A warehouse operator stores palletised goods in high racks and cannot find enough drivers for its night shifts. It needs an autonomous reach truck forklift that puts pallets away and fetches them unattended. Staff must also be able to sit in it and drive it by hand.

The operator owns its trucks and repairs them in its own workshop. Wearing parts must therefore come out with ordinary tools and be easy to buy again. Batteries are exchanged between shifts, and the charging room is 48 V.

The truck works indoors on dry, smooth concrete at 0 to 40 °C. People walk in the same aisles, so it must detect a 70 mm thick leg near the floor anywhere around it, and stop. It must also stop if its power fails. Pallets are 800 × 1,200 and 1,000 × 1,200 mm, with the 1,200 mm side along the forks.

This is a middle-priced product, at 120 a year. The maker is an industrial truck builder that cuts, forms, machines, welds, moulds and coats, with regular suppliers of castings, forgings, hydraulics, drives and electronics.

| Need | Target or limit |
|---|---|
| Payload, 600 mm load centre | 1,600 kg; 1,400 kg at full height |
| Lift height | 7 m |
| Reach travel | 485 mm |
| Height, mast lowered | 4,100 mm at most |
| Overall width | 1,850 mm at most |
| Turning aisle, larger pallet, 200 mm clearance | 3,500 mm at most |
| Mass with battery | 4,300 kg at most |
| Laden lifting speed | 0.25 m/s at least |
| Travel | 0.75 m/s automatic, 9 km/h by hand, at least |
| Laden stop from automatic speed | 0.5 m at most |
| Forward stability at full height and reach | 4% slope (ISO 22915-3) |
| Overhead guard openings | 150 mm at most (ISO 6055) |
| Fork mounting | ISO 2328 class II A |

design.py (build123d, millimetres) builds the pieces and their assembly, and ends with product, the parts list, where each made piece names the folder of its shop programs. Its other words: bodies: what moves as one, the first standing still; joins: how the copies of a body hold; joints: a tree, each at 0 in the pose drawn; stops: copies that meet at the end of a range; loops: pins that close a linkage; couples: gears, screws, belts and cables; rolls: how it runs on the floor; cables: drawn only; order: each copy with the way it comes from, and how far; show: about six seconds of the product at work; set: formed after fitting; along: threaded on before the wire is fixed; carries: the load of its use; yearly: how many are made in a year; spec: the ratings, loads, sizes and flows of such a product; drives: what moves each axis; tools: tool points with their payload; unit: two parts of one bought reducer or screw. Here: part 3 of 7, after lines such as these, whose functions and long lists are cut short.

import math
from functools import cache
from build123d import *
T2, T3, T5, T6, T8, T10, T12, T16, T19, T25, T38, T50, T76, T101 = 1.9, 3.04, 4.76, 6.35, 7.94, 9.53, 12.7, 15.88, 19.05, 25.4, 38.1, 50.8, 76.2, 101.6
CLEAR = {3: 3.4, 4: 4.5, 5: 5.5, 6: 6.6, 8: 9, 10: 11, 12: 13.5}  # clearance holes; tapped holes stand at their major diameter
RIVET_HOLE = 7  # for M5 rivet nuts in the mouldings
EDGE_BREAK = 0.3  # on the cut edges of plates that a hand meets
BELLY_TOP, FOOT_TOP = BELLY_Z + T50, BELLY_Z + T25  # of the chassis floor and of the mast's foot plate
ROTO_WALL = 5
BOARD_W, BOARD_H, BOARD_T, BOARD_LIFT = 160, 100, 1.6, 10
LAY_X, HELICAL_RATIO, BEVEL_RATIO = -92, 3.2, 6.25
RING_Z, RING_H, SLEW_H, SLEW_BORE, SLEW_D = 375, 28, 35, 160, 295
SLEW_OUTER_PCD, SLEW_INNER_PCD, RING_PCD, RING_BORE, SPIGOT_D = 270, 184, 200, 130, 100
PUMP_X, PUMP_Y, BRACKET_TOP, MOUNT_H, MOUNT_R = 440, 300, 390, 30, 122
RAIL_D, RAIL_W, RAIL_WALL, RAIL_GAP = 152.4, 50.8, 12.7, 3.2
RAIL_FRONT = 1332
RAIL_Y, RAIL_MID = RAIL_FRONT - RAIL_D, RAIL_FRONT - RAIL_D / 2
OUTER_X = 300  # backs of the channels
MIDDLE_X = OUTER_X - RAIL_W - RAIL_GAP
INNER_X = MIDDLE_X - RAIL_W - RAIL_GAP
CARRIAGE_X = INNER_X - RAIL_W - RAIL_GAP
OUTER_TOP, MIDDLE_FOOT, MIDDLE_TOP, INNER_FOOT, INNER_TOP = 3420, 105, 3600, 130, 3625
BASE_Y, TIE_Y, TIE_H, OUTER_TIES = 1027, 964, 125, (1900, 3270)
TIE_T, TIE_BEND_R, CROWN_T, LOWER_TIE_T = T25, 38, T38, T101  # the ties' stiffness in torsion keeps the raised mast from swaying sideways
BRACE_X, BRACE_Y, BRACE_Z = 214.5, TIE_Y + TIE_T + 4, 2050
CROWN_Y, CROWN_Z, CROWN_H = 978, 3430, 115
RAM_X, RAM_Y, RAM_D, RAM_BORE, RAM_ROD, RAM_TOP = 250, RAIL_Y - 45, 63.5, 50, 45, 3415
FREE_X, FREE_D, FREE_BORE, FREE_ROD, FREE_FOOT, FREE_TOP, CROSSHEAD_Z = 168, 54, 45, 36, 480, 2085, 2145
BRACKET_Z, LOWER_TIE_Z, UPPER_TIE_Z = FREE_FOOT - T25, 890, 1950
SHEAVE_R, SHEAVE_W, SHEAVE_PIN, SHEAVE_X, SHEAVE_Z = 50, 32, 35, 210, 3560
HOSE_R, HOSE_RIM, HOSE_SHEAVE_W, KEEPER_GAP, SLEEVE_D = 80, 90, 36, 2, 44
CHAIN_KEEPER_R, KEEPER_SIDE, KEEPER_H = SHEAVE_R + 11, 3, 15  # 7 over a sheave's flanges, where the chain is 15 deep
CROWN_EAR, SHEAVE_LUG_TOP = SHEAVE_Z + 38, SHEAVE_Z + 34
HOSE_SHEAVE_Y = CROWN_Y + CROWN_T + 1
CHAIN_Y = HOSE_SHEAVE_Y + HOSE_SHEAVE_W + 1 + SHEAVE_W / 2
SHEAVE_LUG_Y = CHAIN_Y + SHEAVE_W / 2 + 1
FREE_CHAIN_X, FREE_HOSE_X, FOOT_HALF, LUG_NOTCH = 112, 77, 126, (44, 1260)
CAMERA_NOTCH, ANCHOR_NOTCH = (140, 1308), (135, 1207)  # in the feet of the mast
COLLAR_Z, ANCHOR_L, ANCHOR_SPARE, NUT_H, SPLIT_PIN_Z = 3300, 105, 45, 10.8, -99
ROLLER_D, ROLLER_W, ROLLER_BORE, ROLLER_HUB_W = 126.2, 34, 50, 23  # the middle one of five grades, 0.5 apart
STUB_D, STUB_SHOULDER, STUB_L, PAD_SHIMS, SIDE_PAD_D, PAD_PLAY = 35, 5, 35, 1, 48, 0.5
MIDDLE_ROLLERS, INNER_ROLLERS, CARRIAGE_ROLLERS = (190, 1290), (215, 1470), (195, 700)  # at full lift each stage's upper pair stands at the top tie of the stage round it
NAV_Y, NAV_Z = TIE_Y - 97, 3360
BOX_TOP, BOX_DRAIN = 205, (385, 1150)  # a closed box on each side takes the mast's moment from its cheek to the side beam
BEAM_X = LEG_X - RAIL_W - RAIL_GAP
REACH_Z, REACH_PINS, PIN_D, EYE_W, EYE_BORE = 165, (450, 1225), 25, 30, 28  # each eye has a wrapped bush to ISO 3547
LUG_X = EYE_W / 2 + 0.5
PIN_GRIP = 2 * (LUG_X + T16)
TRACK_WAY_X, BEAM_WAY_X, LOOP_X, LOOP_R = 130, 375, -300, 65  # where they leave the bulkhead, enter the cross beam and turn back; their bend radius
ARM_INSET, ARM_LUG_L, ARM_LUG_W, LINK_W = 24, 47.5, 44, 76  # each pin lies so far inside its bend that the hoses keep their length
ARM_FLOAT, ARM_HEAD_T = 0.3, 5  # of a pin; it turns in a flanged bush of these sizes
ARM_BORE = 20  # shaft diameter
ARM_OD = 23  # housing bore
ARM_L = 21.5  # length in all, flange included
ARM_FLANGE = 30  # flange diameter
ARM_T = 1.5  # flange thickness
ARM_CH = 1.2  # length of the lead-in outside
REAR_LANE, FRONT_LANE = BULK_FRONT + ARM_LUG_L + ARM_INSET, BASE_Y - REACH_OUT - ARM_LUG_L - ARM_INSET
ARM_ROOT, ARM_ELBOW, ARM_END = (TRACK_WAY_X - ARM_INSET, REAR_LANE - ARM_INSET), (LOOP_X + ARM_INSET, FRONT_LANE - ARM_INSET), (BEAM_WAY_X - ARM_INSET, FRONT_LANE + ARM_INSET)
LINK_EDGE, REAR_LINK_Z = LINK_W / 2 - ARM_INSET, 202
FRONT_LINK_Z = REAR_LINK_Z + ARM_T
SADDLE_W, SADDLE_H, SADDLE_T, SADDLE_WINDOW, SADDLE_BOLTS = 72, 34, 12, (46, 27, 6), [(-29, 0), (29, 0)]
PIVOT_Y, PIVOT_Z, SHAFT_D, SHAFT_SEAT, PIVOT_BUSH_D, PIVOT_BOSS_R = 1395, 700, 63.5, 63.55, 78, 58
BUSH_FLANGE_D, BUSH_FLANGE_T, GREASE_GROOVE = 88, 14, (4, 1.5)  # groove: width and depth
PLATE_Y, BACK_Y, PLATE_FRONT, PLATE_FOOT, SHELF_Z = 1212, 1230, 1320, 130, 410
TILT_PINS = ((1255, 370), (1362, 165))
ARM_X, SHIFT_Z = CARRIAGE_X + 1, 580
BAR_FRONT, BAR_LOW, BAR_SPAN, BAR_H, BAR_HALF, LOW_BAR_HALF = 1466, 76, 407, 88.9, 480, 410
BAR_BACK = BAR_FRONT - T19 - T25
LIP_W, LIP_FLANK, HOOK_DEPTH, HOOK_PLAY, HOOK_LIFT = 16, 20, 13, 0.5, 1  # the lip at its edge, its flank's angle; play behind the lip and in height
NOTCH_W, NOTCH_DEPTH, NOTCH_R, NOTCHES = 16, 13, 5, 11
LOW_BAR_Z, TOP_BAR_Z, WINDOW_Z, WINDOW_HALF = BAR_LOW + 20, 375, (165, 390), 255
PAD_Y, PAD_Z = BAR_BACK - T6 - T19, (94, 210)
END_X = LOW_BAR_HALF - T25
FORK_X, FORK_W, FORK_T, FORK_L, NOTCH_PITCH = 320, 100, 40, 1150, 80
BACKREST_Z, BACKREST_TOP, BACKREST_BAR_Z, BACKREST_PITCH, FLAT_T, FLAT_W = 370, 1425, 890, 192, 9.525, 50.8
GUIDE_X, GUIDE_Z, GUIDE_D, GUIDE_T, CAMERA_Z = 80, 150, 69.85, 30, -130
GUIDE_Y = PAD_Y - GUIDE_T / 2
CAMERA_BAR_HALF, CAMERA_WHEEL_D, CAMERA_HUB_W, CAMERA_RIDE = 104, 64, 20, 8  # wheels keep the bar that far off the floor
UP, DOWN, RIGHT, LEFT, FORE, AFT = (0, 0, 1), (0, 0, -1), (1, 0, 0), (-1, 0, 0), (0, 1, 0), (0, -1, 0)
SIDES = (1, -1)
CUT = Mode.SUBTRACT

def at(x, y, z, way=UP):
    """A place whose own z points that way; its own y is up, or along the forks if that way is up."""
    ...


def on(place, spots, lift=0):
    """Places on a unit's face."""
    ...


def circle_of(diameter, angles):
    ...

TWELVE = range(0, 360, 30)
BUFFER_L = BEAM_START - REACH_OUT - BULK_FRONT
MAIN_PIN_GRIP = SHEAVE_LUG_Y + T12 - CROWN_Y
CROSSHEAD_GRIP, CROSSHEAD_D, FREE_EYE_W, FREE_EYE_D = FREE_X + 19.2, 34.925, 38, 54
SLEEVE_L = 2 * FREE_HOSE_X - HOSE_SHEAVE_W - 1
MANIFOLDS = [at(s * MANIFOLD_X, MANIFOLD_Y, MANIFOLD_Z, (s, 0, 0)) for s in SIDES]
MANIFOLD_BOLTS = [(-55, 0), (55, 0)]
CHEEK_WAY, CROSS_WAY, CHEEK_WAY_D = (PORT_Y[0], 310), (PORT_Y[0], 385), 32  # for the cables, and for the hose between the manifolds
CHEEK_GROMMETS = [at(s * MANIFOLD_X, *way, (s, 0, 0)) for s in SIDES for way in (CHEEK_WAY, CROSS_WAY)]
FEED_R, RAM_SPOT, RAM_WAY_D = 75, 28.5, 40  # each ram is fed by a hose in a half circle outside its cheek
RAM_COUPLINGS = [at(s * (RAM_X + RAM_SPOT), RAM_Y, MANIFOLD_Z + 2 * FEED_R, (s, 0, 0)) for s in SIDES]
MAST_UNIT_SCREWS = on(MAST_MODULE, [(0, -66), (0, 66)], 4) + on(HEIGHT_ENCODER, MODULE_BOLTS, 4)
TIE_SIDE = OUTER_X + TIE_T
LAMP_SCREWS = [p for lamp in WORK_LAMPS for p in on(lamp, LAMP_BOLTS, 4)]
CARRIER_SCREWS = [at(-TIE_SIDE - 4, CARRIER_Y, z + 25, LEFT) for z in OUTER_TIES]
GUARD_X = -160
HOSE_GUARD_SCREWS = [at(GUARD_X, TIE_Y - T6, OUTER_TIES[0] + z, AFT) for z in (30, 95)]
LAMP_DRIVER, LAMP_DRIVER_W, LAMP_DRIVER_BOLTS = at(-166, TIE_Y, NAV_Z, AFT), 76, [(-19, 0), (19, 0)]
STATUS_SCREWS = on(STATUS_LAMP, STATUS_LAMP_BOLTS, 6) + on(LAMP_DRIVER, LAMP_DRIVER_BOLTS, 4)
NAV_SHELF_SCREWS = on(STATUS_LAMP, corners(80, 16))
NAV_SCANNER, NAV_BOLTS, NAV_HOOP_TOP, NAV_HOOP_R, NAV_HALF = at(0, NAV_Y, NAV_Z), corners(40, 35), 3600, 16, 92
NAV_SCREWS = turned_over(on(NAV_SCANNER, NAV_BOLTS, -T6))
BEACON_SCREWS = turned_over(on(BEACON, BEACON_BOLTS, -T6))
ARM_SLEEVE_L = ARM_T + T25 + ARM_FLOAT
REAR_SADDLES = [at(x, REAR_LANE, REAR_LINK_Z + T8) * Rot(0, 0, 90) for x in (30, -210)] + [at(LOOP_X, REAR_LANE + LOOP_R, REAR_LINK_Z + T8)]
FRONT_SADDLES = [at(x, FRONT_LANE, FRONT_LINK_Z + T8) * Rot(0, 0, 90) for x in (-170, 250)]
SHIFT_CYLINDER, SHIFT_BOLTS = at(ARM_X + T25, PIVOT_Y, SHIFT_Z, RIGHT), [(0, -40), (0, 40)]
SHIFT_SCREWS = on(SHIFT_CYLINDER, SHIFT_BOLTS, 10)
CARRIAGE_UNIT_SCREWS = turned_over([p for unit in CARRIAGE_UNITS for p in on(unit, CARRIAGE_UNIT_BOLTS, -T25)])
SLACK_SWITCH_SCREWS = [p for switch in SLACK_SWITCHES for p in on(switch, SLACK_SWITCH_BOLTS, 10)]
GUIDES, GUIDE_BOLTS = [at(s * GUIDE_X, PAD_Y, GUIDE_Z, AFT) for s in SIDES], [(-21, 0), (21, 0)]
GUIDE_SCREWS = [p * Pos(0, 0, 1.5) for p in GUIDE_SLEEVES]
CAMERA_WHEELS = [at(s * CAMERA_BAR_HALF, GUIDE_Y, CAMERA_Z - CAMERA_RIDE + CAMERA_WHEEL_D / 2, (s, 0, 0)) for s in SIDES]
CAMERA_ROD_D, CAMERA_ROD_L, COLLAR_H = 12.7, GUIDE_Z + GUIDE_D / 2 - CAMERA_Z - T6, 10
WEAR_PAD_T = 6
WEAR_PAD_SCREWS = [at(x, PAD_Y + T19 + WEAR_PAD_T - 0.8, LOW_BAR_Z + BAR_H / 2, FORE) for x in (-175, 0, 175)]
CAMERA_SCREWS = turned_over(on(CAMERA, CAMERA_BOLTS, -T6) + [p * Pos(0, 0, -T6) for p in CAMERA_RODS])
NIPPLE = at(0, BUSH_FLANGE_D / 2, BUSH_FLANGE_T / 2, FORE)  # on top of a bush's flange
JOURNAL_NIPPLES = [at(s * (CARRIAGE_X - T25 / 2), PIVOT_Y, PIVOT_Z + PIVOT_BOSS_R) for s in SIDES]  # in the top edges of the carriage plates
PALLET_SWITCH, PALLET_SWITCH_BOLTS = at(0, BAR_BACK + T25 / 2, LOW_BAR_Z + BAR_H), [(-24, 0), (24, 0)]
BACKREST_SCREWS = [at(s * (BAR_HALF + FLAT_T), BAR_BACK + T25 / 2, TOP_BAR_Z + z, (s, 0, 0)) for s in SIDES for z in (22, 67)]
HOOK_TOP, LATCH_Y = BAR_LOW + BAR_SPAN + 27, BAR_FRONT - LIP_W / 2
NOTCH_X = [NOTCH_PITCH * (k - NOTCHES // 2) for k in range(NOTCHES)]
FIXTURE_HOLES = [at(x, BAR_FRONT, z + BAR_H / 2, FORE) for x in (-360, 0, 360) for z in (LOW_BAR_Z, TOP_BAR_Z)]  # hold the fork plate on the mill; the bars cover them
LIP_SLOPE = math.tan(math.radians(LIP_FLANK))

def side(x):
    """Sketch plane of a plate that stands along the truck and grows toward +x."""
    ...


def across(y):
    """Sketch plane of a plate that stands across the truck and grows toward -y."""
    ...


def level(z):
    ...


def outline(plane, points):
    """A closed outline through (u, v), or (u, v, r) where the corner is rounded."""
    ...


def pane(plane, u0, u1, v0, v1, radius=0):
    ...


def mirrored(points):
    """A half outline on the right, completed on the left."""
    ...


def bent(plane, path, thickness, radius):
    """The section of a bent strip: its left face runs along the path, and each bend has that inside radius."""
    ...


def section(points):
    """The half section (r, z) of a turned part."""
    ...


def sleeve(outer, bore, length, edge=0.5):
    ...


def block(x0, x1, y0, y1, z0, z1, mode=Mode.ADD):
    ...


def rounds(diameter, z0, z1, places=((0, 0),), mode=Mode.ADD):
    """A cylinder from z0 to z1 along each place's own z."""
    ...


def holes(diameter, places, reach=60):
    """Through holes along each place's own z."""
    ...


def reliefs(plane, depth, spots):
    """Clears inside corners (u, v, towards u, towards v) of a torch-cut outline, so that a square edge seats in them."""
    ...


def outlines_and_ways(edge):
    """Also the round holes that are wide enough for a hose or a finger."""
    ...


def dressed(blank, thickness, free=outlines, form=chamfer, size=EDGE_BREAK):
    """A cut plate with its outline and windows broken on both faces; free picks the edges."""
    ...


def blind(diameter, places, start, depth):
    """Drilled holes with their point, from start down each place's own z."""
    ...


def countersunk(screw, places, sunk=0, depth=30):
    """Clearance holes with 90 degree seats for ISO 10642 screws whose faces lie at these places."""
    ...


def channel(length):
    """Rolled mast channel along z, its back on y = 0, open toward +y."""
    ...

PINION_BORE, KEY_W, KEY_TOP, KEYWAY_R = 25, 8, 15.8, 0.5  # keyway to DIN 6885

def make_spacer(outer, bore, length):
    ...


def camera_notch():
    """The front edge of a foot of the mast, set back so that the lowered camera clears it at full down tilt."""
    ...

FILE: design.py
@cache
def make_beam_gusset():  # takes the front roller's load to the mast
    with BuildPart() as plate:
        extrude(pane(across(RAIL_MID + T19 / 2), OUTER_X + T16, BEAM_X - T25, FOOT_TOP, BOX_TOP), T19)
    return plate.part


@cache
def make_box_lid():  # welded all round, so that the box cannot warp and bend the gusset
    with BuildPart() as plate:
        extrude(pane(level(BOX_TOP - T12), OUTER_X + T16, BEAM_X - T25, BASE_Y + T25, RAIL_MID - T19 / 2), T12)
        chamfer(plate.edges().filter_by(Axis.Z), 10)  # clears the upright fillet welds
    return plate.part


@cache
def make_mast_cheek():
    with BuildPart() as plate:
        points = [(BASE_Y + T25, FOOT_TOP), (RAIL_FRONT - 15, FOOT_TOP), (RAIL_FRONT - 15, 1200, 15), (RAIL_Y - 10, 1200, 30), (BASE_Y + T25, 760, 150)]
        extrude(outline(side(OUTER_X), points), T16)
        holes(8, on(MANIFOLDS[0], MANIFOLD_BOLTS))
        holes(6, [Pos(2 * OUTER_X + T16, 0, 0) * p for p in MAST_UNIT_SCREWS[:2]])
        holes(CHEEK_WAY_D, CHEEK_GROMMETS[:2])
        holes(RAM_WAY_D, RAM_COUPLINGS[:1])
    return dressed(plate.part, T16)


@cache
def make_outer_rail():
    with BuildPart() as rail:
        channel(OUTER_TOP - FOOT_TOP)
    return rail.part


def outer_tie(z):
    path = [(TIE_SIDE, RAIL_FRONT - 15), (TIE_SIDE, TIE_Y), (-TIE_SIDE, TIE_Y), (-TIE_SIDE, RAIL_FRONT - 15)]
    extrude(bent(level(z), path, TIE_T, TIE_BEND_R), TIE_H)


@cache
def make_outer_tie():
    with BuildPart() as plate:
        outer_tie(OUTER_TIES[0])
        holes(6, HOSE_GUARD_SCREWS + CARRIER_SCREWS[:1])
    return dressed(plate.part, TIE_T)


@cache
def make_top_tie():
    with BuildPart() as plate:
        outer_tie(OUTER_TIES[1])
        holes(8, NAV_SHELF_SCREWS)
        holes(6, LAMP_SCREWS + CARRIER_SCREWS[1:])
        blind(4, on(LAMP_DRIVER, LAMP_DRIVER_BOLTS), 0, 14)
    return dressed(plate.part, TIE_T)


@cache
def make_ram_collar():  # steadies the ram and anchors the main chain
    inside, chain_x, root = RAM_X - 14, SHEAVE_X + SHEAVE_R, MIDDLE_X + 6
    with BuildPart() as plate:
        extrude(outline(level(COLLAR_Z), [(inside, CHAIN_Y - 16, 10), (OUTER_X, CHAIN_Y - 16), (OUTER_X, RAIL_Y), (root, RAIL_Y), (root, RAIL_Y - 3), (inside, RAIL_Y - 3)]), T25)
        holes(RAM_D + 1.5, [(RAM_X, RAM_Y, COLLAR_Z)])
        holes(CLEAR[12], [(chain_x, CHAIN_Y, COLLAR_Z)])
    return plate.part


@cache
def make_hose_guard():
    with BuildPart() as plate:
        extrude(pane(across(TIE_Y), GUARD_X - 24, GUARD_X + 24, 1350, 2720, 8), T6)
        holes(CLEAR[6], HOSE_GUARD_SCREWS)
    return dressed(plate.part, T6)


@cache
def make_scanner_shelf():
    with BuildPart() as plate:
        extrude(bent(side(-NAV_HALF), [(NAV_Y - 70, NAV_Z), (TIE_Y, NAV_Z), (TIE_Y, NAV_Z - 92)], T6, 8), 2 * NAV_HALF)
        holes(CLEAR[8], NAV_SHELF_SCREWS, 15)
        holes(CLEAR[6], NAV_SCREWS, 15)
        holes(4, STATUS_SCREWS[:2], 15)
    return dressed(plate.part, T6)


@cache
def make_scanner_hoop():
    with BuildPart() as plate:
        path = [(-NAV_HALF, NAV_Z), (-NAV_HALF, NAV_HOOP_TOP), (NAV_HALF, NAV_HOOP_TOP), (NAV_HALF, NAV_Z)]
        extrude(bent(across(NAV_Y + FLAT_W / 2), path, T6, NAV_HOOP_R), FLAT_W)
        holes(CLEAR[6], BEACON_SCREWS, 15)
    return plate.part


# ================================================================ hose arm
def link(z, points, pins, saddles):
    with BuildPart() as plate:
        extrude(outline(level(z), [(x, y, LINK_EDGE) for x, y in points]), T8)
        holes(8, [(*pin, z) for pin in pins])
        holes(5, [p for saddle in saddles for p in on(saddle, SADDLE_BOLTS)])
    return dressed(plate.part, T8)


@cache
def make_rear_link():  # its foot carries the elbow's lug, and ends clear of the front link's swing
    x0, x1, y0, y1 = LOOP_X - LINK_W / 2, ARM_ROOT[0] + LINK_EDGE, REAR_LANE - LINK_W / 2, REAR_LANE + LINK_W / 2
    foot_x, foot_y = ARM_ELBOW[0] + LINK_W / 2, ARM_ELBOW[1] - ARM_INSET
    return link(REAR_LINK_Z, [(x0, y0), (x1, y0), (x1, y1), (foot_x, y1), (foot_x, foot_y), (x0, foot_y)], [ARM_ROOT], REAR_SADDLES)


@cache
def make_front_link():
    x0, x1, y0, y1 = ARM_ELBOW[0] - LINK_EDGE, ARM_END[0] + LINK_EDGE, FRONT_LANE - LINK_W / 2, FRONT_LANE + LINK_W / 2
    return link(FRONT_LINK_Z, [(x0, y0), (x1, y0), (x1, y1), (x0, y1)], [ARM_ELBOW, ARM_END], FRONT_SADDLES)


@cache
def make_arm_lug():
    half = ARM_LUG_W / 2
    with BuildPart() as plate:
        extrude(outline(level(-ARM_T - T25), mirrored([(half, -ARM_LUG_L), (half, half, half - 2)])), T25)
        holes(ARM_OD, [(0, 0)])
    return plate.part


@cache
def make_arm_bush():
    with BuildPart() as bush:
        with Locations((0, 0, ARM_T - ARM_L)):
            Cylinder(ARM_OD / 2, ARM_L, align=(Align.CENTER, Align.CENTER, Align.MIN))
        chamfer(bush.edges().filter_by(GeomType.CIRCLE).sort_by(Axis.Z)[0], ARM_CH, ARM_CH * math.tan(math.radians(30)), reference=bush.faces().filter_by(GeomType.CYLINDER)[0])
        Cylinder(ARM_FLANGE / 2, ARM_T, align=(Align.CENTER, Align.CENTER, Align.MIN))
        Cylinder(ARM_BORE / 2, 3 * ARM_L, mode=Mode.SUBTRACT)
        rims = bush.edges().filter_by(GeomType.CIRCLE)
        chamfer(rims.group_by(Axis.Z)[-1].sort_by(SortBy.RADIUS)[0], 0.3 * ARM_T)
        fillet(rims.group_by(Axis.Z)[-1].sort_by(SortBy.RADIUS)[-1], 0.2 * ARM_T)
    return bush.part


def arm_sleeve_section():
    r, end = ARM_BORE / 2 - 0.025, -ARM_SLEEVE_L - ARM_HEAD_T
    return [(0, end), (13.5, end), (14, end + 0.5), (14, -ARM_SLEEVE_L), (r, -ARM_SLEEVE_L), (r, -0.5), (r - 0.5, 0), (0, 0)]


@cache
def make_arm_sleeve():  # screwed tight under a link, it turns in the lug's bush
    with BuildPart() as pin:
        revolve(section(arm_sleeve_section()))
        holes(CLEAR[8], [(0, 0)])
    return pin.part


@cache
def make_hose_saddle():  # the hoses lie side by side under it with the cables on them, free to slide
    half, (width, height, radius) = SADDLE_W / 2, SADDLE_WINDOW
    with BuildPart() as saddle:
        extrude(outline(across(SADDLE_T / 2), mirrored([(width / 2, height, radius), (width / 2, 0), (half, 0), (half, SADDLE_H, 2)])), SADDLE_T)
        holes(CLEAR[5], SADDLE_BOLTS)
    return saddle.part


# ================================================================ middle and inner stages
@cache
def make_middle_rail():
    with BuildPart() as rail:
        channel(MIDDLE_TOP - MIDDLE_FOOT - T19)
        holes(STUB_D, [at(0, 0, z - MIDDLE_FOOT - T19, FORE) for z in MIDDLE_ROLLERS])
    return rail.part


@cache
def make_middle_foot():
    rear = [(*LUG_NOTCH, 8), (LUG_NOTCH[0], ANCHOR_NOTCH[1]), (*ANCHOR_NOTCH, 8), (ANCHOR_NOTCH[0], RAIL_Y)]
    with BuildPart() as plate:
        extrude(outline(level(MIDDLE_FOOT), mirrored([*rear, (MIDDLE_X, RAIL_Y), (MIDDLE_X, RAIL_FRONT), *camera_notch()])), T19)
    return dressed(plate.part, T19)


@cache
def make_middle_brace():  # ties the middle rails between their ends, round the inner stage
    with BuildPart() as plate:
        extrude(bent(level(BRACE_Z), [(BRACE_X, RAIL_Y), (BRACE_X, BRACE_Y), (-BRACE_X, BRACE_Y), (-BRACE_X, RAIL_Y)], T16, 22), TIE_H)
    return dressed(plate.part, T16)


@cache
def make_middle_tie():
    out, ear = RAM_X + 30, CROWN_EAR
    with BuildPart() as plate:
        extrude(outline(across(CROWN_Y + CROWN_T), mirrored([(out, CROWN_Z, 6), (out, ear, 50), (SHEAVE_X - 45, ear, 50), (SHEAVE_X - 110, CROWN_Z + CROWN_H, 60)])), CROWN_T)
        holes(SHEAVE_PIN, [at(s * SHEAVE_X, CROWN_Y, SHEAVE_Z, FORE) for s in SIDES])
    return dressed(plate.part, CROWN_T)

@cache
def make_hose_keeper():  # bridges a hose sheave and the chain sheave beside it, so that neither hose nor chain can leave its groove when slack
    hose, chain, front = SHEAVE_Z + HOSE_RIM + KEEPER_GAP, SHEAVE_Z + CHAIN_KEEPER_R, SHEAVE_LUG_Y + T12
    rear_leg, step, front_leg = HOSE_SHEAVE_Y - KEEPER_SIDE, HOSE_SHEAVE_Y + HOSE_SHEAVE_W + KEEPER_SIDE, CHAIN_Y + SHEAVE_W / 2 + KEEPER_SIDE
    with BuildPart() as plate:
        extrude(outline(side(-T6 / 2), [(CROWN_Y, CROWN_EAR), (rear_leg, CROWN_EAR), (rear_leg, hose, 2), (step, hose, 2), (step, chain), (front_leg, chain, 2), (front_leg, SHEAVE_LUG_TOP),
                                        (front, SHEAVE_LUG_TOP), (front, hose + KEEPER_H, 30), (CROWN_Y, hose + KEEPER_H, 10)]), T6)
    return plate.part


@cache
def make_ram_seat():  # its arm passes between the two runs of the chain
    arm, inside, out, rear = 32, INNER_X + 8, RAM_X + 30, CROWN_Y + CROWN_T
    with BuildPart() as plate:
        points = [(SHEAVE_X - arm, rear), (SHEAVE_X + arm + 4, rear), (SHEAVE_X + arm + 4, SHEAVE_LUG_Y + 3, 10), (out, RAM_Y - 20, 15), (out, RAIL_FRONT - 10, 10), (MIDDLE_X, RAIL_FRONT - 10),
                  (MIDDLE_X, RAIL_Y), (inside, RAIL_Y), (inside, RAM_Y - 18, 15), (SHEAVE_X - arm, SHEAVE_LUG_Y + T12)]
        extrude(outline(level(CROWN_Z), points), T38)
        reliefs(level(CROWN_Z), T38, [(MIDDLE_X, RAIL_Y, -1, 1)])
        holes(CLEAR[12], [(RAM_X, RAM_Y, CROWN_Z)])
    return dressed(plate.part, T38)


@cache
def make_sheave_lug():
    with BuildPart() as plate:
        extrude(outline(across(SHEAVE_LUG_Y + T12), mirrored([(30, CROWN_Z + T38), (30, SHEAVE_LUG_TOP, 26)])), T12)
        holes(SHEAVE_PIN, [at(0, SHEAVE_LUG_Y, SHEAVE_Z, FORE)])
    return plate.part


@cache
def make_inner_rail():
    with BuildPart() as rail:
        channel(INNER_TOP - INNER_FOOT)
        holes(STUB_D, [at(0, 0, z - INNER_FOOT, FORE) for z in INNER_ROLLERS])
    return rail.part


TIE_HALF = 144


def inner_tie(z, thickness, hose_y, back):
    """A tie behind the inner rails, which clasps the free-lift cylinders and guides the hoses; the carriage's foot passes between its roots."""
    root = FOOT_HALF + 3
    points = [*back, (TIE_HALF, RAM_Y - 42, 6), (FREE_X + 6, RAM_Y - 31), (FREE_X + 14, RAM_Y - 20), (FREE_X + 14, RAM_Y + 20), (INNER_X, RAM_Y + 28),
              (INNER_X, RAIL_Y), (root, RAIL_Y), (root, RAIL_Y - 18, 8)]
    extrude(outline(level(z), mirrored(points)), thickness)
    holes(FREE_D + 1.5, [(s * FREE_X, RAM_Y, z) for s in SIDES], thickness)
    holes(38, [(s * (FREE_HOSE_X + 1), hose_y, z) for s in SIDES], thickness)


@cache
def make_lower_tie():
    with BuildPart() as plate:
        inner_tie(LOWER_TIE_Z, LOWER_TIE_T, RAM_Y - SHEAVE_R, [(108, RAM_Y - SHEAVE_R - 28, 15), (108, RAM_Y - SHEAVE_R, 10)])
        tips = [e for e in plate.edges().filter_by(Axis.Z) if abs(e.center().X) > FREE_X and math.dist((abs(e.center().X), e.center().Y), (FREE_X, RAM_Y)) < FREE_D / 2 + 1]
        fillet(tips, 2)  # where the cylinders' seats run out
    return dressed(plate.part, LOWER_TIE_T, outlines_and_ways)


@cache
def make_upper_tie():  # anchors the free-lift chains
    ear = RAM_Y - SHEAVE_R - 16
    with BuildPart() as plate:
        inner_tie(UPPER_TIE_Z, T76, RAM_Y - HOSE_R, [(108, RAM_Y - HOSE_R - 28, 15), (108, ear, 8), (TIE_HALF, ear, 10)])
        holes(CLEAR[12], [(s * FREE_CHAIN_X, RAM_Y - SHEAVE_R, UPPER_TIE_Z) for s in SIDES], T76)
    return dressed(plate.part, T76, outlines_and_ways)


@cache
def make_inner_cap():
    with BuildPart() as plate:
        notch = [(110, RAM_Y + HOSE_R, 10), (110, RAIL_Y - 10, 6)]  # for the raised hose sheaves
        extrude(outline(level(INNER_TOP), mirrored([*notch, (INNER_X, RAIL_Y - 10, 6), (INNER_X, RAIL_FRONT, 6)])), T25)
    return dressed(plate.part, T25)


@cache
def make_cylinder_bracket():  # a free-lift cylinder presses on it and a main chain lifts it, so that little of either reaches its weld
    root, chain_x = FOOT_HALF + 3, SHEAVE_X - SHEAVE_R
    with BuildPart() as plate:
        points = [(chain_x - 17, CHAIN_Y - 18, 10), (chain_x + 15, CHAIN_Y - 18, 8), (chain_x + 15, RAM_Y - 32, 15), (INNER_X + 2, RAM_Y - 14, 15), (INNER_X + 2, RAM_Y + 26, 10),
                  (INNER_X, RAM_Y + 34), (INNER_X, RAIL_Y), (root, RAIL_Y), (root, RAM_Y - 20, 30)]
        extrude(outline(level(BRACKET_Z), points), T25)
        holes(CLEAR[12], [(FREE_X, RAM_Y, FREE_FOOT), (chain_x, CHAIN_Y, FREE_FOOT)])
    return plate.part


def grooved(radius, z, groove, width):
    """A circlip groove to DIN 471, from z upward."""
    return [(radius, z), (groove / 2, z), (groove / 2, z + width), (radius, z + width)]


@cache
def make_roller_stub():  # its spigot ends flush with the inside of the web
    seat, spigot, shoulder = ROLLER_BORE / 2 + 0.005, STUB_D / 2 - 0.05, ROLLER_BORE / 2 + 5
    with BuildPart() as stub:
        revolve(section([(0, -RAIL_WALL), (spigot - 0.3, -RAIL_WALL), (spigot, 0.3 - RAIL_WALL), (spigot, 0), (shoulder, 0), (shoulder, STUB_SHOULDER), (seat, STUB_SHOULDER),
                         *grooved(seat, STUB_SHOULDER + ROLLER_HUB_W, 47, 2.15), (seat, STUB_L - 0.8), (seat - 0.8, STUB_L), (0, STUB_L)]))
        blind(12.5, [Pos()], STUB_L, 12)
    return stub.part


@cache
def make_side_pad():  # takes the side thrust against the channel's web
    top = RAIL_W + RAIL_GAP - RAIL_WALL - STUB_L - PAD_SHIMS - PAD_PLAY
    with BuildPart() as pad:
        revolve(section([(0, -9), (5.8, -9), (6.3, -8.5), (6.3, 0), (SIDE_PAD_D / 2, 0), (SIDE_PAD_D / 2, top - 1), (SIDE_PAD_D / 2 - 2, top), (0, top)]))
    return pad.part


@cache
def make_chain_sheave():
    tread, rim, bore, w = SHEAVE_R - 8, SHEAVE_R + 4, 19.5, SHEAVE_W
    with BuildPart() as wheel:
        revolve(section([(bore, 0.8), (bore + 0.8, 0), (rim - 0.5, 0), (rim, 0.5), (rim, 4), (tread, 4), (tread, w - 4), (rim, w - 4), (rim, w - 0.5), (rim - 0.5, w), (bore + 0.8, w), (bore, w - 0.8)]))
    return wheel.part


HOSE_GROOVES, GROOVED_HOSES = (11, 28), (16, 10)


@cache
def make_hose_sheave():
    rim, bore, w = HOSE_RIM, SHEAVE_PIN / 2 + 0.05, HOSE_SHEAVE_W
    grooves = [p for z, d in zip(HOSE_GROOVES, GROOVED_HOSES) for floor, half in [(HOSE_R - d / 2, d / 2 + 0.2)]
               for p in ((rim, z - half), (floor, z - half), (floor, z + half), (rim, z + half))]
    with BuildPart() as wheel:
        revolve(section([(bore, 0.5), (bore + 0.5, 0), (rim, 0), *grooves, (rim, w), (bore + 0.5, w), (bore, w - 0.5)]))
    return wheel.part


def pin_section(hole, play, head, grip, groove, width, stock=0):
    """A pin that is driven home: the land under its head is tight in the first lug. Stock is left on its shank for grinding."""
    r, tight, end = (hole - play) / 2 + stock, hole / 2 + 0.02 + stock, grip + 0.2 + width + 4
    return [(0, -5), (head / 2 - 0.5, -5), (head / 2, -4.5), (head / 2, 0), (tight, 0), (tight, 13), (r, 14), *grooved(r, grip + 0.2, groove, width),
            (r, end - 1 - stock), (r - 1 - stock, end), (0, end)]


@cache
def make_sheave_pin():
    with BuildPart() as pin:
        revolve(section(pin_section(SHEAVE_PIN, 0.06, 43, MAIN_PIN_GRIP, 33, 1.6)))
    return pin.part


def cylinder_pin_section(stock=0):
    return pin_section(PIN_D, 0.04, 31, PIN_GRIP, 23.9, 1.3, stock)


@cache
def make_cylinder_pin():  # hardened, ground and chromed where the eye's bush runs
    with BuildPart() as pin:
        revolve(section(cylinder_pin_section()))
    return pin.part


@cache
def make_crosshead():  # joins the two free-lift rods and carries their sheaves
    r, end = CROSSHEAD_D / 2, CROSSHEAD_GRIP + 5.6
    half = [*grooved(r, CROSSHEAD_GRIP, 33, 1.6), (r, end - 1), (r - 1, end), (0, end)]
    with BuildPart() as shaft:
        revolve(section([(u, -z) for u, z in reversed(half)] + half))
    return shaft.part


@cache
def make_crosshead_sleeve():
    with BuildPart() as tube:
        revolve(sleeve(SLEEVE_D, SHEAVE_PIN + 0.2, SLEEVE_L))
        rounds(6, 0, SLEEVE_D, [at(0, 0, SLEEVE_L / 2, LEFT)], CUT)
    return tube.part


@cache
def make_crosshead_keeper():  # stands on the sleeve, bridges all four sheaves, and shuts the open side of each chain
    stem, hose, finger_w = 20, HOSE_RIM + KEEPER_GAP, 12
    step, finger = FREE_HOSE_X + HOSE_SHEAVE_W / 2 + KEEPER_SIDE, FREE_CHAIN_X + SHEAVE_W / 2 + KEEPER_SIDE
    with BuildPart() as plate:
        extrude(outline(across(T6 / 2), mirrored([(stem, SLEEVE_D / 2), (stem, hose, 10), (step, hose, 2), (step, CHAIN_KEEPER_R), (finger, CHAIN_KEEPER_R, 2), (finger, SHEAVE_R - 8),
                                                  (finger + finger_w, SHEAVE_R - 8, 5), (finger + finger_w, hose + KEEPER_H, 30)])), T6)
    return plate.part


def make_crosshead_spacer():
    return make_spacer(SLEEVE_D, SHEAVE_PIN + 0.2, FREE_X - FREE_EYE_W / 2 - FREE_CHAIN_X - SHEAVE_W / 2 - 0.6)


# ================================================================ fork carriage
@cache
def make_carriage_plate():
    r = PIVOT_BOSS_R
    with BuildPart() as plate:
        points = [(PLATE_Y, PLATE_FOOT + T25), (PLATE_FRONT, PLATE_FOOT + T25), (PLATE_FRONT, PIVOT_Z - r - 10, 25), (PIVOT_Y + r, PIVOT_Z - r, 52), (PIVOT_Y + r, PIVOT_Z + r, 52), (PLATE_Y, PIVOT_Z + r, 15)]
        extrude(outline(side(CARRIAGE_X - T25), points), T25)
        holes(STUB_D, [at(CARRIAGE_X, RAIL_MID, z, RIGHT) for z in CARRIAGE_ROLLERS])
        holes(PIVOT_BUSH_D, [at(CARRIAGE_X, PIVOT_Y, PIVOT_Z, RIGHT)])
        holes(6, JOURNAL_NIPPLES[:1], r)  # grease way to the tilt journal
        holes(5, SLACK_SWITCH_SCREWS[:2])
    return dressed(plate.part, T25)


@cache
def make_carriage_foot():
    with BuildPart() as plate:
        rear = RAM_Y + SHEAVE_R - 20
        points = [(*LUG_NOTCH, 8), (LUG_NOTCH[0], rear, 6), (FOOT_HALF, rear, 6), (FOOT_HALF, PLATE_Y - 12, 6), (CARRIAGE_X, PLATE_Y), (CARRIAGE_X, PLATE_FRONT - 15, 6)]
        extrude(outline(level(PLATE_FOOT), mirrored(points)), T25)
        holes(CLEAR[12], [(s * FREE_CHAIN_X, RAM_Y + SHEAVE_R, PLATE_FOOT) for s in SIDES])
        holes(CLEAR[6], CARRIAGE_UNIT_SCREWS)
    return dressed(plate.part, T25)


@cache
def make_carriage_shelf():
    with BuildPart() as plate:
        extrude(pane(level(SHELF_Z), T25 - CARRIAGE_X, CARRIAGE_X - T25, BACK_Y - 5, PLATE_FRONT - 8), T25)
    return dressed(plate.part, T25)


@cache
def make_carriage_back():
    with BuildPart() as plate:
        extrude(pane(across(BACK_Y + T12), T25 - CARRIAGE_X, CARRIAGE_X - T25, SHELF_Z + T25, PIVOT_Z + 40), T12)
    return dressed(plate.part, T12)


@cache
def make_upper_tilt_lug():
    y, z = TILT_PINS[0]
    with BuildPart() as plate:
        extrude(outline(side(LUG_X), [(y - 28, SHELF_Z), (y - 28, z - 28, 26), (y + 24, z - 28, 26), (y + 45, SHELF_Z)]), T16)
        holes(PIN_D, [at(LUG_X, y, z, RIGHT)])
    return plate.part


@cache
def make_lower_tilt_lug():
    y, z = TILT_PINS[1]
    with BuildPart() as plate:
        extrude(outline(side(LUG_X), [(PAD_Y, z - 28), (PAD_Y, z + 36), (y - 28, z + 26, 25), (y - 28, z - 28, 25)]), T16)
        holes(PIN_D, [at(LUG_X, y, z, RIGHT)])
    return plate.part


@cache
def make_cradle_arm():
    r, front, bar_top = 60, PAD_Y + T19, LOW_BAR_Z + BAR_H
    hook = [(front, PAD_Z[1]), (front + 3, PAD_Z[1]), (front + 3, bar_top + 1), (BAR_BACK + T25 + 0.5, bar_top + 1), (BAR_BACK + T25 + 0.5, WINDOW_Z[0] + 3),
            (BAR_FRONT - 2, WINDOW_Z[0] + 3), (BAR_FRONT - 2, bar_top + 35, 12), (front, bar_top + 55, 15)]  # keeps the lower bar on its pad
    waist = [(front, SHIFT_Z - 65, 20), (LATCH_Y - 20, SHIFT_Z - 45, 20), (LATCH_Y - 20, SHIFT_Z + 15, 40), (PIVOT_Y + r, PIVOT_Z - r, 40)]  # a lifted latch knob passes it
    with BuildPart() as plate:
        points = [(PAD_Y - 36, PAD_Z[0] + 10, 15), (PAD_Y, PAD_Z[0] + 10), (PAD_Y, PAD_Z[1]), *hook[1:], *waist,
                  (PIVOT_Y + r, PIVOT_Z + r, 50), (PIVOT_Y - r, PIVOT_Z + r, 50), (PIVOT_Y - r, PIVOT_Z - 30, 100)]
        extrude(outline(side(ARM_X), points), T25)
        reliefs(side(ARM_X), T25, [(PAD_Y, PAD_Z[1], 1, -1)])
        holes(PIVOT_BUSH_D, [at(ARM_X, PIVOT_Y, PIVOT_Z, RIGHT)])
        holes(50, [SHIFT_CYLINDER])
        holes(8, SHIFT_SCREWS)
    return dressed(plate.part, T25)


@cache
def make_pad_plate():
    with BuildPart() as plate:
        extrude(pane(across(PAD_Y + T19), -200, 200, *PAD_Z, 0), T19)
        holes(6, GUIDE_SCREWS)
        holes(5, WEAR_PAD_SCREWS)
    return dressed(plate.part, T19)


@cache
def make_wear_pad():
    with BuildPart() as sheet:
        extrude(pane(across(PAD_Y + T19 + WEAR_PAD_T), -195, 195, LOW_BAR_Z + 2, LOW_BAR_Z + BAR_H - 2, 5), WEAR_PAD_T)
        countersunk(5, WEAR_PAD_SCREWS, 0.8)
    return sheet.part


def bush_section():
    tight, running, bore, flange, length = PIVOT_BUSH_D / 2 + 0.045, PIVOT_BUSH_D / 2 - 0.04, SHAFT_D / 2 + 0.09, BUSH_FLANGE_D / 2, 2 * T25 + 1
    width, depth = GREASE_GROOVE
    return [(bore, BUSH_FLANGE_T - 1), (bore + 1, BUSH_FLANGE_T), (flange - 0.5, BUSH_FLANGE_T), (flange, BUSH_FLANGE_T - 0.5), (flange, 0), (tight, 0), (tight, 0.5 - T25), (running, -T25),
            *grooved(running, (T25 - width) / 2 - length, PIVOT_BUSH_D - 2 * depth, width)[::-1], (running, 1 - length), (running - 1, -length), (bore + 1, -length), (bore, 1 - length)]


@cache
def make_pivot_bush():  # pressed into the arm; it turns in the carriage plate and the shaft slides in it, each on a groove with its own nipple
    width, depth = GREASE_GROOVE
    with BuildPart() as bush:
        revolve(section(bush_section()))
        rounds(SHAFT_D + 2 * depth, (BUSH_FLANGE_T - width) / 2, (BUSH_FLANGE_T + width) / 2, mode=CUT)
        holes(6, [NIPPLE], 15)
    return bush.part


@cache
def make_shift_shaft():
    with BuildPart() as shaft:
        rounds(SHAFT_D, -LOW_BAR_HALF, LOW_BAR_HALF)
        blind(12, [Pos(), Rot(180, 0, 0)], LOW_BAR_HALF, 32)
    return shaft.part


@cache
def make_shaft_cap():
    with BuildPart() as plate:
        rounds(84, 0, T8)
        holes(CLEAR[12], [(0, 0)])
    return plate.part


@cache
def make_frame_end():
    r = 52
    with BuildPart() as plate:
        points = [(BAR_BACK, LOW_BAR_Z), (BAR_BACK, SHIFT_Z - 40, 100), (PIVOT_Y + r, SHIFT_Z + 40, 100), (PIVOT_Y + r, PIVOT_Z + r, 50), (PIVOT_Y - r, PIVOT_Z + r, 50), (PIVOT_Y - r, SHIFT_Z - 30, 100), (BAR_BACK - 50, LOW_BAR_Z, 15)]
        extrude(outline(side(END_X), points), T25)
        holes(SHAFT_SEAT, [at(END_X, PIVOT_Y, PIVOT_Z, RIGHT)])
        holes(CLEAR[12], [at(END_X, PIVOT_Y, SHIFT_Z, RIGHT)])
    return dressed(plate.part, T25)


def fork_plate_blank(stock=0):
    """The plate as it is cut, with that stock on the two edges that are milled."""
    low, top = BAR_LOW - stock, BAR_LOW + BAR_SPAN + stock
    with BuildPart() as plate:
        extrude(outline(across(BAR_FRONT), mirrored([(LOW_BAR_HALF, low), (LOW_BAR_HALF, TOP_BAR_Z - 10, 20), (BAR_HALF, TOP_BAR_Z), (BAR_HALF, top)])), T19)
        extrude(pane(across(BAR_FRONT), -WINDOW_HALF, WINDOW_HALF, *WINDOW_Z, 20), T19, mode=CUT)
        holes(CLEAR[6], FIXTURE_HOLES)
    return dressed(plate.part, T19)


@cache
def make_fork_plate():  # lips and notches to ISO 2328 class II A
    top, lip, back = BAR_LOW + BAR_SPAN, BAR_FRONT - LIP_W, BAR_FRONT - T19
    with BuildPart() as plate:
        add(fork_plate_blank())
        for edge, way in ((top, -1), (BAR_LOW, 1)):
            extrude(outline(side(0), [(lip, edge), (back, edge), (back, edge + way * (lip - back) / LIP_SLOPE)]), BAR_HALF, both=True, mode=CUT)
        for x in NOTCH_X:  # for the forks' latch pins
            extrude(pane(across(BAR_FRONT), x - NOTCH_W / 2, x + NOTCH_W / 2, top - NOTCH_DEPTH, top + NOTCH_DEPTH, NOTCH_R), T19, mode=CUT)
            mouth = pane(across(BAR_FRONT), x - NOTCH_W / 2 - EDGE_BREAK, x + NOTCH_W / 2 + EDGE_BREAK, top - NOTCH_DEPTH - EDGE_BREAK, top + NOTCH_DEPTH, NOTCH_R + EDGE_BREAK)
            extrude(mouth, 2 * EDGE_BREAK, taper=45, mode=CUT)
    return plate.part


def fork_bar(half, z):
    bar = extrude(pane(side(-half), BAR_BACK, BAR_BACK + T25, z, z + BAR_H), 2 * half)
    chamfer(bar.edges().filter_by(Plane.YZ), EDGE_BREAK)  # the sawn ends


@cache
def make_upper_bar():
    with BuildPart() as bar:
        fork_bar(BAR_HALF, TOP_BAR_Z)
        blind(12, BACKREST_SCREWS, -FLAT_T, 32)
    return bar.part


@cache
def make_lower_bar():
    with BuildPart() as bar:
        fork_bar(LOW_BAR_HALF, LOW_BAR_Z)
        blind(5, on(PALLET_SWITCH, PALLET_SWITCH_BOLTS), 0, 14)
    return bar.part


def tip_sensor(mode):
    tip = BAR_FRONT + FORK_T + FORK_L
    block(-15, 15, tip - 50, tip - (0 if mode == CUT else 4), FORK_T - 9, FORK_T - 3, mode)


@cache
def make_fork():  # forged arm to ISO 2330, its hooks to ISO 2328 class II A
    top, low, lip, face = BAR_LOW + BAR_SPAN, BAR_LOW - HOOK_LIFT, BAR_FRONT - LIP_W - HOOK_PLAY, BAR_FRONT + FORK_T
    tip = lip - HOOK_DEPTH * LIP_SLOPE
    with BuildPart() as fork:
        points = [(BAR_FRONT, 0, 45), (face + 550, 0, 1500), (face + FORK_L, FORK_T - 12, 2), (face + FORK_L, FORK_T, 2), (face, FORK_T, 25), (face, HOOK_TOP, 20),
                  (lip - 20, HOOK_TOP, 12), (lip - 20, top - HOOK_DEPTH, 3), (tip, top - HOOK_DEPTH), (lip, top), (BAR_FRONT, top),
                  (BAR_FRONT, low), (lip + HOOK_LIFT * LIP_SLOPE, low), (tip, BAR_LOW + HOOK_DEPTH), (lip - 18, BAR_LOW + HOOK_DEPTH, 3), (lip - 18, BAR_LOW - 26, 12), (BAR_FRONT, BAR_LOW - 26)]
        extrude(outline(side(-FORK_W / 2), points), FORK_W)
        rounds(16, top, HOOK_TOP, [(0, LATCH_Y)], CUT)
        tip_sensor(CUT)
    return fork.part


@cache
def make_tip_sensor():  # its lead runs in the arm to a socket on the shank
    with BuildPart() as sensor:
        tip_sensor(Mode.ADD)
    return sensor.part


BACKREST_R, BACKREST_WALL = 60, 3.175


@cache
def make_backrest_hoop():
    out = BAR_HALF + FLAT_T
    with BuildPart() as hoop:
        extrude(bent(across(BAR_FRONT), [(-out, BACKREST_Z), (-out, BACKREST_TOP), (out, BACKREST_TOP), (out, BACKREST_Z)], FLAT_T, BACKREST_R), FLAT_W)
        holes(CLEAR[12], BACKREST_SCREWS, 20)
    return hoop.part


@cache
def make_backrest_rail():
    wall = BACKREST_WALL
    with BuildPart() as tube:
        extrude(pane(side(-BAR_HALF), -FLAT_W / 2, FLAT_W / 2, 0, T38, 2 * wall), 2 * BAR_HALF)
        extrude(pane(side(-BAR_HALF), wall - FLAT_W / 2, FLAT_W / 2 - wall, wall, T38 - wall, wall), 2 * BAR_HALF, mode=CUT)
        holes(4.5, [at(0, 0, 0)], 10)  # vent
    return tube.part


@cache
def make_backrest_bar():
    with BuildPart() as bar:
        extrude(pane(Plane.XY, -FLAT_T / 2, FLAT_T / 2, -T25 / 2, T25 / 2), BACKREST_TOP - FLAT_T - BACKREST_BAR_Z - T38)
    return bar.part


@cache
def make_backrest_prong():
    with BuildPart() as bar:
        block(-FLAT_T, 0, -185, 0, 0, T25)
    return bar.part


@cache
def make_rod_guide():
    with BuildPart() as guide:
        rounds(GUIDE_D, 0, GUIDE_T)
        holes(9, GUIDE_BOLTS)
        holes(CAMERA_ROD_D + 0.3, [at(0, 0, GUIDE_T / 2, FORE)])
    return guide.part


@cache
def make_camera_rod():
    with BuildPart() as rod:
        rounds(CAMERA_ROD_D, 0, CAMERA_ROD_L)
        blind(6, [Pos(0, 0, CAMERA_ROD_L), Rot(180, 0, 0)], 0, 18)
    return rod.part


@cache
def make_camera_bar():
    half, top = CAMERA_BAR_HALF, CAMERA_Z + 60
    with BuildPart() as plate:
        extrude(bent(across(GUIDE_Y + 14), [(half, top), (half, CAMERA_Z), (-half, CAMERA_Z), (-half, top)], T6, 8), 42)
        countersunk(6, CAMERA_SCREWS)
        holes(6, CAMERA_WHEELS, 10)
    return plate.part


# ================================================================ standard parts
@cache
def make_cap_screw(d, length):  # ISO 4762
    head, key, tip = {3: 5.5, 4: 7, 5: 8.5, 6: 10, 8: 13, 10: 16, 12: 18}[d] / 2, {3: 2.5, 4: 3, 5: 4, 6: 5, 8: 6, 10: 8, 12: 10}[d], min(0.12 * d, 0.6)
    with BuildPart() as screw:
        revolve(section([(0, -length), (d / 2 - tip, -length), (d / 2, tip - length), (d / 2, 0), (head, 0), (head, 0.9 * d), (0.9 * head, d), (0, d)]))
        with BuildSketch(level(d)):
            RegularPolygon(key / 2, 6, major_radius=False)
        extrude(amount=-0.55 * d, mode=CUT)
    return screw.part


@cache
def make_button_screw(d, length):  # ISO 7380
    head, high, key = 0.875 * d + 0.3 * (d < 6), 0.55 * d, {4: 2.5, 5: 3, 6: 4, 8: 5}[d]
    with BuildPart() as screw:
        revolve(section([(0, -length), (d / 2 - 0.5, -length), (d / 2, 0.5 - length), (d / 2, 0), (head, 0), (head, 0.15 * high), (0.8 * head, 0.65 * high, d / 2), (0.4 * head, high), (0, high)]))
        with BuildSketch(level(high)):
            RegularPolygon(key / 2, 6, major_radius=False)
        extrude(amount=-0.35 * d, mode=CUT)
    return screw.part


@cache
def make_countersunk_screw(d, length):  # ISO 10642
    with BuildPart() as screw:
        revolve(section([(0, -length), (0.4 * d, -length), (d / 2, 0.1 * d - length), (d / 2, -0.62 * d), (1.12 * d, 0), (0, 0)]))
        with BuildSketch():
            RegularPolygon({5: 3, 6: 4, 8: 5, 12: 8}[d] / 2, 6, major_radius=False)
        extrude(amount=-0.4 * d, mode=CUT)
    return screw.part


@cache
def make_set_screw(d, length):  # ISO 4026
    with BuildPart() as screw:
        revolve(section([(0, -length), (0.35 * d, -length), (d / 2, 0.15 * d - length), (d / 2, 0), (0, 0)]))
        with BuildSketch():
            RegularPolygon(d / 4, 6, major_radius=False)
        extrude(amount=-0.4 * length, mode=CUT)
    return screw.part


@cache
def make_rod_collar():
    with BuildPart() as collar:
        revolve(sleeve(24, CAMERA_ROD_D + 0.03, COLLAR_H))
        rounds(5, 0, 12, [at(0, 0, COLLAR_H / 2, AFT)], CUT)
    return collar.part


@cache
def make_rivet_nut():  # as it is set; its small head sinks into the plastic and is left off
    r, back = RIVET_HOLE / 2, -ROTO_WALL - 0.1
    with BuildPart() as nut:
        revolve(section([(0, -18), (r, -18), (r, back - 1.4), (5.2, back - 1.4), (5.2, back), (r, back), (r, 0), (2.7, 0), (2.7, -6.5), (2.5, -6.5), (2.5, -17), (0, -17)]))
    return nut.part


@cache
def make_nut(d, flats, height):  # ISO 4032, or thin to ISO 4035
    with BuildPart() as nut:
        with BuildSketch():
            RegularPolygon(flats / 2, 6, major_radius=False)
        extrude(amount=height)
        holes(d, [(0, 0)])
    return nut.part


@cache
def make_split_pin():  # ISO 1234 3.2 x 20 with its legs spread
    with BuildPart() as pin:
        rounds(2.8, -13, 1.5)
        with Locations(Pos(0, 0, 3.2) * Rot(90, 0, 0)):
            Cylinder(2.8, 3)
            Cylinder(1.4, 3, mode=CUT)
        block(-7, 7, -1.5, 1.5, -13.6, -12.2)
    return pin.part


@cache
def make_detent_pin():  # 12 x 40, with its ball and pull ring
    with BuildPart() as pin:
        revolve(section([(0, -52.5), (4.2, -52.5), (6, -50.7), (6, 0), (8.5, 0), (8.5, 3), (3, 3), (3, 14), (0, 14)]))
        with Locations((0, 4.4, -42.5)):
            Sphere(2.5)
        with Locations(Pos(0, 0, 25.6) * Rot(90, 0, 0)):
            Torus(14.85, 1.15)
    return pin.part


@cache
def make_grease_nipple():  # DIN 71412 A, M6, without its ball and bore
    with BuildPart() as nipple:
        with BuildSketch():
            RegularPolygon(3.5, 6, major_radius=False)
        extrude(amount=3)
        revolve(section([(0, -5.5), (3, -5.5), (3, 3), (2.45, 4.4), (2.45, 5.8), (3.25, 6.8), (3.25, 7.9), (1.6, 10.5), (0, 10.5)]))
    return nipple.part


@cache
def make_guide_sleeve():
    with BuildPart() as bush:
        revolve(section([(3.3, -GUIDE_T), (4.45, -GUIDE_T), (4.45, 0), (7, 0), (7, 1.5), (3.3, 1.5)]))
    return bush.part


@cache
def make_large_washer():  # ISO 7093 M6
    with BuildPart() as washer:
        revolve(section([(3.2, 0), (9, 0), (9, 1.6), (3.2, 1.6)]))
    return washer.part


@cache
def make_circlip(groove, thickness, width, lug):  # DIN 471, sprung into its groove
    inner = groove / 2
    with BuildPart() as ring:
        with BuildSketch():
            with Locations((0, 0.2 * width)):
                Circle(inner + 0.8 * width)
            with Locations((-5, -0.6 * inner), (5, -0.6 * inner)):
                Rectangle(5, inner + lug, align=(Align.CENTER, Align.MAX))
            Circle(inner + lug, mode=Mode.INTERSECT)
            Circle(inner, mode=CUT)
            Rectangle(5, inner + 2 * lug, align=(Align.CENTER, Align.MAX), mode=CUT)
            with Locations((-5, 2.9 - inner - lug), (5, 2.9 - inner - lug)):
                Circle(1, mode=CUT)
        extrude(amount=thickness)
    return ring.part


@cache
def make_ring(outer, bore, length, edge=0.5):
    """A bearing ring, bush or tyre band."""
    with BuildPart() as ring:
        revolve(sleeve(outer, bore, length, edge))
    return ring.part


@cache
def make_race(outer, bore, length, track, inner, hub=0):
    hub = hub or length
    r, low, high, gap = track / 2, 0.3 * hub, 0.7 * hub, 0.03
    with BuildPart() as ring:
        if inner:
            b = bore / 2
            revolve(section([(b, 0.6), (b + 0.6, 0), (r, 0), (r, low), (r + 4, low), (r + 4, high), (r, high), (r, hub), (b + 0.6, hub), (b, hub - 0.6)]))
        else:
            o, r = outer / 2, r + gap
            revolve(section([(r, 0.3), (r + 8, 0.3), (r + 8, 0), (o - 1.5, 0), (o, 1.5), (o, length - 1.5), (o - 1.5, length), (r + 8, length), (r + 8, length - 0.3), (r, length - 0.3),
                             (r, high + gap), (r + 4, high + gap), (r + 4, low - gap), (r, low - gap)]))
    return ring.part


@cache
def make_camera_wheel():
    r, w = CAMERA_WHEEL_D / 2, CAMERA_HUB_W - 1
    with BuildPart() as wheel:
        revolve(section([(6.03, 1), (r, 1, 7), (r, w, 7), (6.03, w), (6.03, 14.03), (10.03, 14.03), (10.03, 5.97), (6.03, 5.97)]))
    return wheel.part


@cache
def make_slewing_inner():  # crossed roller bearing 160 x 295 x 35
    with BuildPart() as ring:
        revolve(section([(SLEW_BORE / 2, 0), (112, 0), (112, 10), (119, 17.5), (112, 25), (112, SLEW_H), (SLEW_BORE / 2, SLEW_H)]))
        holes(10, circle_of(SLEW_INNER_PCD, TWELVE))
    return ring.part


@cache
def make_slewing_outer():
    with BuildPart() as ring:
        revolve(section([(112.04, 0), (SLEW_D / 2, 0), (SLEW_D / 2, SLEW_H), (112.04, SLEW_H), (112.04, 25), (119.04, 17.5), (112.04, 10)]))
        holes(11, circle_of(SLEW_OUTER_PCD, TWELVE))
        rounds(17.5, SLEW_H - 10.8, SLEW_H, circle_of(SLEW_OUTER_PCD, TWELVE), CUT)
    return ring.part


@cache
def make_key():  # DIN 6885 A 8 x 7 x 25
    with BuildPart() as key:
        with BuildSketch(side(PINION_BORE / 2 - 4)):
            SlotOverall(25, KEY_W, rotation=90)
        extrude(amount=7)
        chamfer(key.edges().group_by(Axis.X)[-1], 0.4)
    return key.part


@cache
def make_rubber_mount():  # 40 x 30, M8 stud and tapped hole
    with BuildPart() as mount:
        revolve(section([(0, -12), (4, -12), (4, 0), (20, 0), (20, 2), (18.5, 15, 30), (20, MOUNT_H - 2), (20, MOUNT_H), (4, MOUNT_H), (4, MOUNT_H - 10), (0, MOUNT_H - 10)]))
    return mount.part


@cache
def make_buffer():
    with BuildPart() as buffer:
        revolve(section([(0, -16), (4, -16), (4, 0), (15, 0), (15, BUFFER_L, 4), (0, BUFFER_L)]))
    return buffer.part


@cache
def make_standoff():  # M3 x 10, male and female
    with BuildPart() as pillar:
        with BuildSketch():
            RegularPolygon(2.75, 6, major_radius=False)
        extrude(amount=BOARD_LIFT)
        rounds(3, -5, 0)
        rounds(3, 2, BOARD_LIFT, mode=CUT)
    return pillar.part


@cache
def make_chain_anchor():
    with BuildPart() as anchor:
        rounds(12, -ANCHOR_L, 0)
        holes(3.2, [at(0, 0, SPLIT_PIN_Z, RIGHT)])
        block(-10, 10, -10, 10, 0, 40)
        block(-11, 11, -4, 4, 14, 41, CUT)
        rounds(6, -10, 10, [at(0, 0, 28, FORE)])
    return anchor.part


@cache
def make_latch_pin():  # indexing plunger M16 with its pin in a notch of the fork plate
    with BuildPart() as pin:
        revolve(section([(0, -37), (6, -37), (6.8, -36), (6.8, -26), (8, -26), (8, 0), (11, 0), (11, 6), (4, 6), (4, 12), (14, 16), (14, 26, 4), (0, 26)]))
    return pin.part


# ================================================================ drive unit, bought
HEAD_Z, CASE_R, CASE_X, CROWN_X = RING_Z - 30, 110, -148, -109
INPUT_R = -LAY_X / (1 + HELICAL_RATIO)
# sliding splines on the motor shaft, to ISO 14: 6 x 18 x 22 in the gearbox's input pinion, 6 x 21 x 25 in the brake disc
DRIVE_SPLINE, BRAKE_SPLINE, SPLINES, SPLINE_W, SPLINE_PLAY, SPLINE_LEAD = (18, 22), (21, 25), 6, 5, 0.04, 1
SOCKET_Z, SOCKET_TOP, DRIVE_SPLINE_L, BRAKE_SPLINE_L = RING_Z + 20, RING_Z + 55, 30, 40


def spline_section(z, size, play=0):
    """A straight-sided spline by its root and tip diameters; the play comes off the shaft."""
    root, tip = size
    with BuildSketch(level(z)) as sketch:
        with PolarLocations(root / 2, SPLINES):
            Rectangle(2 * (tip - root), SPLINE_W - play)
        Circle((root - play) / 2)
        Circle((tip - play) / 2, mode=Mode.INTERSECT)
    return sketch.sketch


def spline_flutes(z, size):
    """What the cutter takes out of a shaft's end."""
    teeth = spline_section(0, size, SPLINE_PLAY)
    with BuildSketch(level(z)) as sketch:
        Circle(size[1])
        add(teeth, mode=CUT)
    return sketch.sketch
